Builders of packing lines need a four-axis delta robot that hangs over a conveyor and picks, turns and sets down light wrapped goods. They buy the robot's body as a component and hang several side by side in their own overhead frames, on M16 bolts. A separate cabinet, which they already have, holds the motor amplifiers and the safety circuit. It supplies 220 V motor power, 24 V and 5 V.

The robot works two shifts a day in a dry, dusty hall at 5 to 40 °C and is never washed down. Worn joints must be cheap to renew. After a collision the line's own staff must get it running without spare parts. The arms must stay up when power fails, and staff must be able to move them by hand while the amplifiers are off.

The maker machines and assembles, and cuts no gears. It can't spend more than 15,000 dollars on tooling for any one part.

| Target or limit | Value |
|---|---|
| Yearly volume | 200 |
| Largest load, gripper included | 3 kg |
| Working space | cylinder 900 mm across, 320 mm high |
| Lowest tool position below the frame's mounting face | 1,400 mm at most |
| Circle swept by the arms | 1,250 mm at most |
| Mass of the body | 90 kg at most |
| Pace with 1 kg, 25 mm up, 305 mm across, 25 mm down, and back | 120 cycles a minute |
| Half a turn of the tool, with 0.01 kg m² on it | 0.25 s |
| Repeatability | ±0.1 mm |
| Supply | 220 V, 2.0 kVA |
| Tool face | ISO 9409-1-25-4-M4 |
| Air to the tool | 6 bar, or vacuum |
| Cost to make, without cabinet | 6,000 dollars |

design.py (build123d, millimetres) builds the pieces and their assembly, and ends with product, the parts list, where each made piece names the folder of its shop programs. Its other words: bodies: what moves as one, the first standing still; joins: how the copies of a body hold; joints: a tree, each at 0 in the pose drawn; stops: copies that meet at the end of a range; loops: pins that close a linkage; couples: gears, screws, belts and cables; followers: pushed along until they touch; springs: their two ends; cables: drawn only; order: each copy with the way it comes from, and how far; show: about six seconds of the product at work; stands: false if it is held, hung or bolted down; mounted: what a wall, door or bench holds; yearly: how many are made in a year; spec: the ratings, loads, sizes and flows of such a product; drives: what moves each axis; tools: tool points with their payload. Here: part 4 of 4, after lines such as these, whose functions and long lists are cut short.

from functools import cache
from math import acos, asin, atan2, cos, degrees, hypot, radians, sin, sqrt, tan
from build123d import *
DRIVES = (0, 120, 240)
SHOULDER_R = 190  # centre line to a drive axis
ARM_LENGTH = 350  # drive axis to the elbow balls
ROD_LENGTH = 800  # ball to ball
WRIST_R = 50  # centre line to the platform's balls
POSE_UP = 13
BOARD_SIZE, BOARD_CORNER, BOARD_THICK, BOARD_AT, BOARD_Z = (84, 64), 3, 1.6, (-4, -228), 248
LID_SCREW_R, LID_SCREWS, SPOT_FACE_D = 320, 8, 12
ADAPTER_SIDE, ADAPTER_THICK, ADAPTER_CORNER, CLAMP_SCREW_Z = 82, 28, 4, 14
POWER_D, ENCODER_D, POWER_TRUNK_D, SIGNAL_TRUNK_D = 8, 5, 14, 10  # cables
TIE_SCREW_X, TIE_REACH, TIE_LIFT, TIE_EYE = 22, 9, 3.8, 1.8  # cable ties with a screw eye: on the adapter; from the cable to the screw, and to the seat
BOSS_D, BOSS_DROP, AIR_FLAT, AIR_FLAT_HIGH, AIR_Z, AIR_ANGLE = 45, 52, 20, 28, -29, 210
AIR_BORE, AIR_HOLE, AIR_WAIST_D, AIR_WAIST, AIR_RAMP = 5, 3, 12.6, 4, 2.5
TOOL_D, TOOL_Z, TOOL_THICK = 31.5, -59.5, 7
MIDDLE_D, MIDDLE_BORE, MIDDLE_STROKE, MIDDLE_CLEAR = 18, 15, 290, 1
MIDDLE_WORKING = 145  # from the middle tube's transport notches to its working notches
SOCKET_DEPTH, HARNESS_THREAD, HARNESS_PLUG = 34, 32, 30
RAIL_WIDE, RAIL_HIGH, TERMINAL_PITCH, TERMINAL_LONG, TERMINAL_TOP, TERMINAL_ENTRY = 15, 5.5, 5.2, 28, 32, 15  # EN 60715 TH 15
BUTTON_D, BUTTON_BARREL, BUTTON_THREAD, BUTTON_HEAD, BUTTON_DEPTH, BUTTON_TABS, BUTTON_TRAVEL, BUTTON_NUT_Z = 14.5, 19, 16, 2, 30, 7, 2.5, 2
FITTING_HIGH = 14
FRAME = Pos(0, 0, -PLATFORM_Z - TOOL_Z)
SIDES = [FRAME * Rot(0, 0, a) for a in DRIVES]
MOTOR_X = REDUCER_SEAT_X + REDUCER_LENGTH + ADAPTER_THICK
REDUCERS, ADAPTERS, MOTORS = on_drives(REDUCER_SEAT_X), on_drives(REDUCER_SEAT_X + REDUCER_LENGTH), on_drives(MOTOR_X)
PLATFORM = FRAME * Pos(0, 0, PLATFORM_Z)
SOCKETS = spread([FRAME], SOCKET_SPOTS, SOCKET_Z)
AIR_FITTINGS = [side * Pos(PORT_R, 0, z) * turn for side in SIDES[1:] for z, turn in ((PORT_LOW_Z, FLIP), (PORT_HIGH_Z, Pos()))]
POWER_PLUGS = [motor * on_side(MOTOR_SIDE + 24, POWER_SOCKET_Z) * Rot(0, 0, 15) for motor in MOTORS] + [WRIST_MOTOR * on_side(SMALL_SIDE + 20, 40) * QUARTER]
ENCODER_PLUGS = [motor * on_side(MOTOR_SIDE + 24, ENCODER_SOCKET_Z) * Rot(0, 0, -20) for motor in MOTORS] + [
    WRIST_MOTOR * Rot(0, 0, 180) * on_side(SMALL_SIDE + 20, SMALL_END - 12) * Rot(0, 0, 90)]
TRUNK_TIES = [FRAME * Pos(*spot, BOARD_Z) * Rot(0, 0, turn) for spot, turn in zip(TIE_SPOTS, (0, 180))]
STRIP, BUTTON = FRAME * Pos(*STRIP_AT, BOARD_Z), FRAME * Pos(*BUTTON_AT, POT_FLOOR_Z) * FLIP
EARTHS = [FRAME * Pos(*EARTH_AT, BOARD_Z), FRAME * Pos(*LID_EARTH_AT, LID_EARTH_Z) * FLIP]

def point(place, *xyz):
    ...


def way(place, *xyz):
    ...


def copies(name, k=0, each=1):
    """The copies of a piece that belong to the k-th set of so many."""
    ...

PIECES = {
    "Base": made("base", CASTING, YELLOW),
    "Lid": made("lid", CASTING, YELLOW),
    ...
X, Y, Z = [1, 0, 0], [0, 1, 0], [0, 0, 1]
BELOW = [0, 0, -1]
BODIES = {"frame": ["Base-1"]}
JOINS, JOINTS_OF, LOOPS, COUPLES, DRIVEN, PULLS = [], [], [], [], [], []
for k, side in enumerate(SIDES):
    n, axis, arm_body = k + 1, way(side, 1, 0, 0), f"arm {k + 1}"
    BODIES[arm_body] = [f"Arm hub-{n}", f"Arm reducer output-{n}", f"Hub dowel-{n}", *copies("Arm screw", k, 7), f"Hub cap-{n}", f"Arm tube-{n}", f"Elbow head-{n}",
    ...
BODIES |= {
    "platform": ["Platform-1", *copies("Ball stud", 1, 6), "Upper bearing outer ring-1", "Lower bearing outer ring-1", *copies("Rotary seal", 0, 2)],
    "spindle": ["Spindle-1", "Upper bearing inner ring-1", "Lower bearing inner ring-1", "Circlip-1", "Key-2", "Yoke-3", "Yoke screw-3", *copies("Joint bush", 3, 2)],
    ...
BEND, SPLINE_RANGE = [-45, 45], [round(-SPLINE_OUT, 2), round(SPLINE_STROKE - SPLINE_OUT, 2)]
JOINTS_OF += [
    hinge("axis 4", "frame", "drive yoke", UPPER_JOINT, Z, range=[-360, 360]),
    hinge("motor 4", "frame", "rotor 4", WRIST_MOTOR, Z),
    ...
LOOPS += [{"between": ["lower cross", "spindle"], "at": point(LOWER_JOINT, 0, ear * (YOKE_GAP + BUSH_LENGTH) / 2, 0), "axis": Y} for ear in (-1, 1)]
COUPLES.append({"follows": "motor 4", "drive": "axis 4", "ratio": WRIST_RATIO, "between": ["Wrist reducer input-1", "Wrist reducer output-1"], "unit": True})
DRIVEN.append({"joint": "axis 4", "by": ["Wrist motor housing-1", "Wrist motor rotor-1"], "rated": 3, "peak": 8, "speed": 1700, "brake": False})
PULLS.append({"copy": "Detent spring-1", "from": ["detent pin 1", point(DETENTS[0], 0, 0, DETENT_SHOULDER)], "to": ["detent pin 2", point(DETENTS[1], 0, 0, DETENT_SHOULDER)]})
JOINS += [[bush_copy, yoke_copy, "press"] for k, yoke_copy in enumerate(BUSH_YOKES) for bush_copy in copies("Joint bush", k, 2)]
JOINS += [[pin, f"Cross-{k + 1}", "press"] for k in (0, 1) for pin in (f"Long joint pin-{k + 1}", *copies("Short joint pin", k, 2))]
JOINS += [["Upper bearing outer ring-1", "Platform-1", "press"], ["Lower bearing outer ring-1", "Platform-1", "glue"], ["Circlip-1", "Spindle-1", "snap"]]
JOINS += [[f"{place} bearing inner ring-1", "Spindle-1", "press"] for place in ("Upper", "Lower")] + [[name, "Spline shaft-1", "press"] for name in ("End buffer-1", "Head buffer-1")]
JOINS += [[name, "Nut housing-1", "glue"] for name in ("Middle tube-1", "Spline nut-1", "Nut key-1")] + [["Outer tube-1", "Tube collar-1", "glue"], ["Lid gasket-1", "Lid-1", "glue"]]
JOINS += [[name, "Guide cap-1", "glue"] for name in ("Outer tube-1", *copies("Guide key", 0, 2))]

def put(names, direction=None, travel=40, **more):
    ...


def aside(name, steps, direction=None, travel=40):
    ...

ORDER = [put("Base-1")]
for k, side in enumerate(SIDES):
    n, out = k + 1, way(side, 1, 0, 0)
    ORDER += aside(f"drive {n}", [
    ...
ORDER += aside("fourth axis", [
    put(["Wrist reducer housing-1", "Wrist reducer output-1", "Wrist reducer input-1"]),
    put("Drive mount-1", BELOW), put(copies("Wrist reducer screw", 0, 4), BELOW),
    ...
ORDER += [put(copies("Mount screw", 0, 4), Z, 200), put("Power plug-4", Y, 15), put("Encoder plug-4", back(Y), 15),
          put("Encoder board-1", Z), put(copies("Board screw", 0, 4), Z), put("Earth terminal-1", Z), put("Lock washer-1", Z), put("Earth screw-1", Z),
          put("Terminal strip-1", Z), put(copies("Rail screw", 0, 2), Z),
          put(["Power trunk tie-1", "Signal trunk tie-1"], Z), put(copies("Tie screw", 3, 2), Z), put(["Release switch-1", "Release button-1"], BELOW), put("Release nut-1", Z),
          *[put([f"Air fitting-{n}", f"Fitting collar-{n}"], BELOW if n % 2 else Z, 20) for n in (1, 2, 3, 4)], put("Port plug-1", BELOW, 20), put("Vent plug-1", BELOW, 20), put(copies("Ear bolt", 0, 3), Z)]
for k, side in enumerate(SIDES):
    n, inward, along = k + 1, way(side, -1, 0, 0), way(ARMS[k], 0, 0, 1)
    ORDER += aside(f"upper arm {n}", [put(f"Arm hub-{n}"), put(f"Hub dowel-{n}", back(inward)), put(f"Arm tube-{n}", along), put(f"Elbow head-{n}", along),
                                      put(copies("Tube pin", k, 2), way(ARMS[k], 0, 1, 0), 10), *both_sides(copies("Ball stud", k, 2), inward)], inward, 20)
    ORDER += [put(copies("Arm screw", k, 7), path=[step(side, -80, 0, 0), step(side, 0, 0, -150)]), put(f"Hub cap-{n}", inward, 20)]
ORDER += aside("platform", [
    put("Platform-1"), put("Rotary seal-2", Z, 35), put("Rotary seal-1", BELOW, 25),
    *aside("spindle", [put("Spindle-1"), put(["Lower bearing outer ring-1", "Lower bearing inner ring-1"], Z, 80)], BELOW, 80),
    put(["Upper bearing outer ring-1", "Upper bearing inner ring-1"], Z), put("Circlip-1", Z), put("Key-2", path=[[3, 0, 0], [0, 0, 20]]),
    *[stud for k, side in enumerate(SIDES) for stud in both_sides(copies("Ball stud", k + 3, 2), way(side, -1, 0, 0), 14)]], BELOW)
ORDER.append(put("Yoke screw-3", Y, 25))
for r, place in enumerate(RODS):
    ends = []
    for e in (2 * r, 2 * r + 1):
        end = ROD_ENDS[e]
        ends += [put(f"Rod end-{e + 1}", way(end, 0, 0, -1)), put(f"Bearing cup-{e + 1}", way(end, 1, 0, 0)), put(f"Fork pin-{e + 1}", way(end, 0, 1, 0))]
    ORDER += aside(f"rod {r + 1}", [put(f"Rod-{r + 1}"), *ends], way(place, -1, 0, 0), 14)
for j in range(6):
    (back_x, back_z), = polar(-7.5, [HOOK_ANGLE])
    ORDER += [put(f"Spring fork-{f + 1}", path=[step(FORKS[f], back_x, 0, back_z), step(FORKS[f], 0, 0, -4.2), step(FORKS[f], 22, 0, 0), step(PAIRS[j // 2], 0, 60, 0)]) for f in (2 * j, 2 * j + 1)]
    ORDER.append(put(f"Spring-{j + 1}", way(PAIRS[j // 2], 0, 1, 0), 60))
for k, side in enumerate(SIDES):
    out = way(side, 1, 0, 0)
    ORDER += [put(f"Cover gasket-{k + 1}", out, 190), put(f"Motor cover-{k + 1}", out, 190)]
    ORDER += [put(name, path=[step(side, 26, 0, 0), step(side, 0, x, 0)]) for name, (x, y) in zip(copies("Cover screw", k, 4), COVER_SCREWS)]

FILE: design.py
# The harness plugs are screwed in last, while the lid hangs by its eyes 300 above the rim
ORDER += [*aside("lid", [put("Lid-1"), put("Lid gasket-1", BELOW), put(["Power socket-1", "Signal socket-1"], Z), put(copies("Socket screw", 0, 8), Z),
                         *[put(f"{name}-2", BELOW) for name in ("Earth terminal", "Lock washer", "Earth screw")], put(["Power harness plug-1", "Signal harness plug-1"], BELOW)], Z, 60),
          put(copies("Lid screw", 0, LID_SCREWS), Z)]


# ---------------------------------------------------------------- cables
# Supply rails, all from the cabinet, which holds the fuses, the four servo drives and the two-channel stop circuit that cuts them and drops the brakes.
# One screened trunk 18 x 1.0 + 2.5 mm2 joins the power socket to the terminal strip, a core to each pole and to each terminal; the motor cables start there:
#   220 V three-phase, 4.8 A (14.4 A peak for a second) from drives 1 to 3: poles 1-9, one screened cable 4 x 1.0 + 2 x 0.5 mm2 to each arm motor
#   220 V three-phase, 1.1 A (3.3 A peak) from drive 4: poles 10-12, one screened cable 4 x 0.5 mm2 to the wrist motor
#   24 V, 0.5 A from each drive's brake output: poles 13-18, the 0.5 mm2 pair in each arm motor's cable
#   protective earth: pole 19 and the trunk's 2.5 mm2 core to the six earth terminals, which the rail joins. Their twelve clamps take one conductor each:
#     that core, a 2.5 mm2 lead each to the earth screws of base and lid, four motor earths and five screens. The covers bear on bare pads of the base
# One screened trunk of eight pairs joins the signal socket to J5 of the encoder board; all its headers latch, and carry the screens on a pin:
#   5 V, 0.6 A from one encoder supply of 2 A in the cabinet, on two pairs, and held to 5 V at the board by a sense pair; the drives' own 5 V outputs stay open
#   four RS-485 pairs, one from each drive, on to J1 to J4; three screened pairs go from there to each encoder
#   3.6 V, 0.2 mA from the lithium cell on the encoder board: the third pair of each encoder cable keeps the turn counts
#     a resistor and a diode guard the cell, a fuse the 5 V rail; the board's lamp is for service, with the lid raised
#   24 V, 50 mA over J6 to the release button: while it is held, a relay in the cabinet opens the three brakes from the control supply, with the drives off
# The leads from the lid hang in loops in the pot, so that it lifts 300; with the two plugs and the earth lead undone it comes away.
# Air, 6 bar or vacuum: from the rear port under the dish through a 6 mm tube to the front port, and from the platform's port through the spindle to the tool.
# The valve, and the hose from the front port to the platform's, come with the gripper and are left out
ENCODER_HEADERS = [(27, 17), (9, 17), (-27, 17), (-9, 17)]  # on the board, for axes 1 to 4
SIGNAL_HEADER, RELEASE_HEADER, HEADER_HIGH = (-22, 0), (34, 0), 10


def via(place, at, direction):
    return ["frame", point(place, *at), way(place, *direction)]


def from_header(x, y):
    return via(FRAME, (BOARD_AT[0] + x, BOARD_AT[1] + y, BOARD_Z + BOARD_THICK + HEADER_HIGH), Z)


def into_plug(place):
    return via(place, (0, 24, 17), (0, -1, 0))


def down_housing(k, side, d):
    """Down the housing of drive k and through the tie on that side of its adapter."""
    y, z = side * (TIE_SCREW_X + TIE_REACH + d / 2) - SHOULDER_R, ADAPTER_SIDE / 2 + TIE_LIFT + d / 2
    tie_x = MOTOR_X - ADAPTER_THICK + CLAMP_SCREW_Z
    return [via(SIDES[k], (90, y, 205), BELOW), via(SIDES[k], (90, y, z + 42), BELOW), *[via(SIDES[k], (tie_x + end, y, z), X) for end in (-10, 10)]]


def from_strip(x, side):
    return via(STRIP, (x, side * TERMINAL_LONG / 2, TERMINAL_ENTRY), (0, side, 0))


def through_tie(k, d):
    return via(TRUNK_TIES[k], (-d / 2 - TIE_REACH, 0, d / 2 + TIE_LIFT), (0, -1, 0))


def into_socket(k):
    return via(SOCKETS[k], (0, 0, -SOCKET_DEPTH - HARNESS_PLUG), Z)


def into_lug(place):
    return via(place, (17.8, 0, 2.4), (-1, 0, 0))


def cable(d, finish, *through):
    return {"d": d, "finish": finish, "through": list(through)}


POWER, SIGNAL = "orange rubber", "green rubber"
EARTH = "green-yellow rubber"
CABLES = [
    cable(POWER_TRUNK_D, POWER, from_strip(-15, -1), through_tie(0, POWER_TRUNK_D), via(FRAME, (-30, 106, 185), (0, -0.1, -1)),
          via(FRAME, (-76, 58, 112), (-1, -1, 0)), via(FRAME, (-122, 4, 190), Z), into_socket(0)),
    cable(POWER_D, POWER, from_strip(24, 1), via(FRAME, (48, 281, 268), (1, -0.05, 0.05)), via(FRAME, (190, 200, 270), (1, -1, 0)), via(FRAME, (268, 0, 266), (0, -1, 0)),
          via(FRAME, (165, -200, 262), (-1, -0.7, 0)), *down_housing(0, -1, POWER_D), into_plug(POWER_PLUGS[0])),
    cable(POWER_D, POWER, from_strip(50, 1), via(FRAME, (72, 278, 256), (1, 0, -0.2)), via(FRAME, (126, 224, 252), (1, -1.3, -0.1)), *down_housing(1, -1, POWER_D), into_plug(POWER_PLUGS[1])),
    cable(POWER_D, POWER, from_strip(-2, 1), via(FRAME, (-56, 277, 265), (-1, -0.1, 0)), via(FRAME, (-190, 195, 268), (-1, -1, 0)), via(FRAME, (-238, 92, 262), (-0.1, -1, 0)),
          *down_housing(2, -1, POWER_D), into_plug(POWER_PLUGS[2])),
    cable(6, POWER, from_strip(-23, 1), via(FRAME, (-64, 266, 263), (-1, 0, 0)), via(FRAME, (-102, 225, 268), (0, -1, 0.2)), via(FRAME, (-86, 100, 286), (0.2, -1, 0)), into_plug(POWER_PLUGS[3])),
    cable(3, EARTH, from_strip(-60, -1), via(FRAME, (-105, 160, 253), (-1, -0.5, -0.1)), into_lug(EARTHS[0])),
    cable(3, EARTH, from_strip(-44, -1), via(FRAME, (-56, 150, 252), (0, -1, -0.6)), via(FRAME, (-62, 100, 170), (-0.2, -0.3, -1)), via(FRAME, (-80, 66, 140), (-0.5, -1, 0)),
          via(FRAME, (-88, 30, 190), Z), via(FRAME, (-84, 32, 290), Z), into_lug(EARTHS[1])),
    cable(SIGNAL_TRUNK_D, SIGNAL, from_header(*SIGNAL_HEADER), via(FRAME, (-55, -230, 295), (-1, 0.1, 0.2)), via(FRAME, (-98, -202, 276), (-0.2, 1, -0.8)), through_tie(1, SIGNAL_TRUNK_D),
          via(FRAME, (-72, -92, 195), (0.3, 0, -1)), via(FRAME, (0, -106, 122), (1, 0, 0)), via(FRAME, (82, -66, 126), (1, 1.3, 0.3)), via(FRAME, (122, -4, 200), Z), into_socket(1)),
    cable(4, SIGNAL, from_header(*RELEASE_HEADER), via(FRAME, (52, -205, 298), (1, 1, 0)), via(FRAME, (84, -120, 280), (0, 1, -0.5)), via(FRAME, (84, 20, 175), (-0.1, 1, -0.3)),
          via(FRAME, (36, 92, 146), (-1, 0.6, -0.2)), via(BUTTON, (0, 0, -BUTTON_DEPTH - BUTTON_TABS), Z)),
    cable(ENCODER_D, SIGNAL, from_header(*ENCODER_HEADERS[0]), via(FRAME, (54, -190, 286), (3, 2, 0)), *down_housing(0, 1, ENCODER_D), via(MOTORS[0], (24, 64, 85), Z), into_plug(ENCODER_PLUGS[0])),
    cable(ENCODER_D, SIGNAL, from_header(*ENCODER_HEADERS[1]), via(FRAME, (25, -183, 285), (1, 1.2, 0)), via(FRAME, (155, -30, 258), (0.2, 1, 0)), via(FRAME, (125, 105, 252), (-0.3, 1, 0)),
          *down_housing(1, 1, ENCODER_D), via(MOTORS[1], (24, 64, 85), Z), into_plug(ENCODER_PLUGS[1])),
    cable(ENCODER_D, SIGNAL, from_header(*ENCODER_HEADERS[2]), via(FRAME, (-42, -180, 287), (-1, 2, 0)), via(FRAME, (-90, -112, 282), (-1, 1, -0.1)), via(FRAME, (-160, -48, 252), (-2, 3, -0.5)),
          *down_housing(2, 1, ENCODER_D), via(MOTORS[2], (24, 64, 85), Z), into_plug(ENCODER_PLUGS[2])),
    cable(ENCODER_D, SIGNAL, from_header(*ENCODER_HEADERS[3]), via(FRAME, (-8, -180, 287), (1, 4, 0)), via(FRAME, (20, -126, 300), (1, 1.5, 0.5)), via(FRAME, (60, -82, 314), (0.15, 1, 0.1)), into_plug(ENCODER_PLUGS[3])),
    cable(6, "blue plastic", via(AIR_FITTINGS[1], (0, 0, FITTING_HIGH), Z), via(FRAME, (-142, 172, 298), (-1, -2, 0)), via(FRAME, (-225, 0, 298), (0, -1, 0)),
          via(FRAME, (-142, -172, 298), (1, -2, 0)), via(AIR_FITTINGS[3], (0, 0, FITTING_HIGH), BELOW)),
]


# ---------------------------------------------------------------- show
def move(x, y, depth, turn, seconds, middle=MIDDLE_WORKING):
    """The four axes that put the platform at x, y, so far below the drive axes."""
    axes = {"axis 4": turn, "overtravel": middle}
    for k, a in enumerate(map(radians, DRIVES)):
        across, out = x * cos(a) + y * sin(a), x * sin(a) - y * cos(a) + WRIST_R - SHOULDER_R
        span = hypot(out, depth)
        angle = atan2(depth, out) - acos((ARM_LENGTH**2 + span**2 + across**2 - ROD_LENGTH**2) / (2 * ARM_LENGTH * span))
        axes[f"axis {k + 1}"] = round(degrees(angle) + POSE_UP, 1)
    return {"move": axes, "seconds": seconds}


def pick_or_place(x, y, turn):
    return [move(x, y, 780, turn, 0.7), move(x, y, 910, turn, 0.3), move(x, y, 780, turn, 0.3)]


# The robot stands folded for transport. One setting stroke, to just outside the cylinder's lower rim, draws the middle tube out until the detent drops into its working notches.
# From then on the controller keeps the platform in the cylinder, and parks it there
SETTING = [move(0, -380, 785, 0, 0.4, middle=0), move(0, -420, 850, 0, 0.15, middle=78), move(0, -457, 915, 0, 0.15)]
PARK = move(0, 0, 600, 0, 0.5)

product = {
    "name": "Four-axis delta sorting robot",
    "yearly": 200,
    "pieces": PIECES,
    "bodies": BODIES,
    "joins": JOINS,
    "joints": JOINTS_OF,
    "loops": LOOPS,
    "couples": COUPLES,
    "stops": [{"joint": "telescope", "at": SPLINE_RANGE[0], "between": ["Spline nut-1", "End buffer-1"]},
              {"joint": "telescope", "at": SPLINE_RANGE[1], "between": ["Nut housing-1", "Buffer shim-1"]},
              {"joint": "overtravel", "at": 0, "between": ["Guide cap-1", "Nut housing-1"]},
              {"joint": "overtravel", "at": MIDDLE_STROKE, "between": ["Guide key-1", "Middle tube-1"]}],
    "followers": [{"joint": f"detent {n}", "between": [f"Detent pin-{n}", "Middle tube-1"], "toward": -1} for n in (1, 2)],
    "springs": PULLS,
    "drives": DRIVEN,
    "tools": [{"on": "Spindle-1", "at": point(PLATFORM, 0, 0, TOOL_Z), "payload_kg": 3}],
    "cables": CABLES,
    "order": ORDER,
    "show": [*SETTING, *pick_or_place(-410, -150, -180), *pick_or_place(420, -130, 180), *pick_or_place(0, 440, -90), *pick_or_place(60, -430, 90), PARK],
    "stands": False,
    "mounted": ["Base-1"],
    "spec": {"grams": 80000, "volts": 220, "watts": 2000, "mates": [["Spindle-1", "PCD 25"]],
             "flows": [{"of": "air", "bar": 6, "bore": AIR_HOLE, "in": point(PLATFORM * Rot(0, 0, AIR_ANGLE), AIR_FLAT - 2, 0, AIR_Z), "out": point(PLATFORM, 0, 0, TOOL_Z + 6)}]},
}
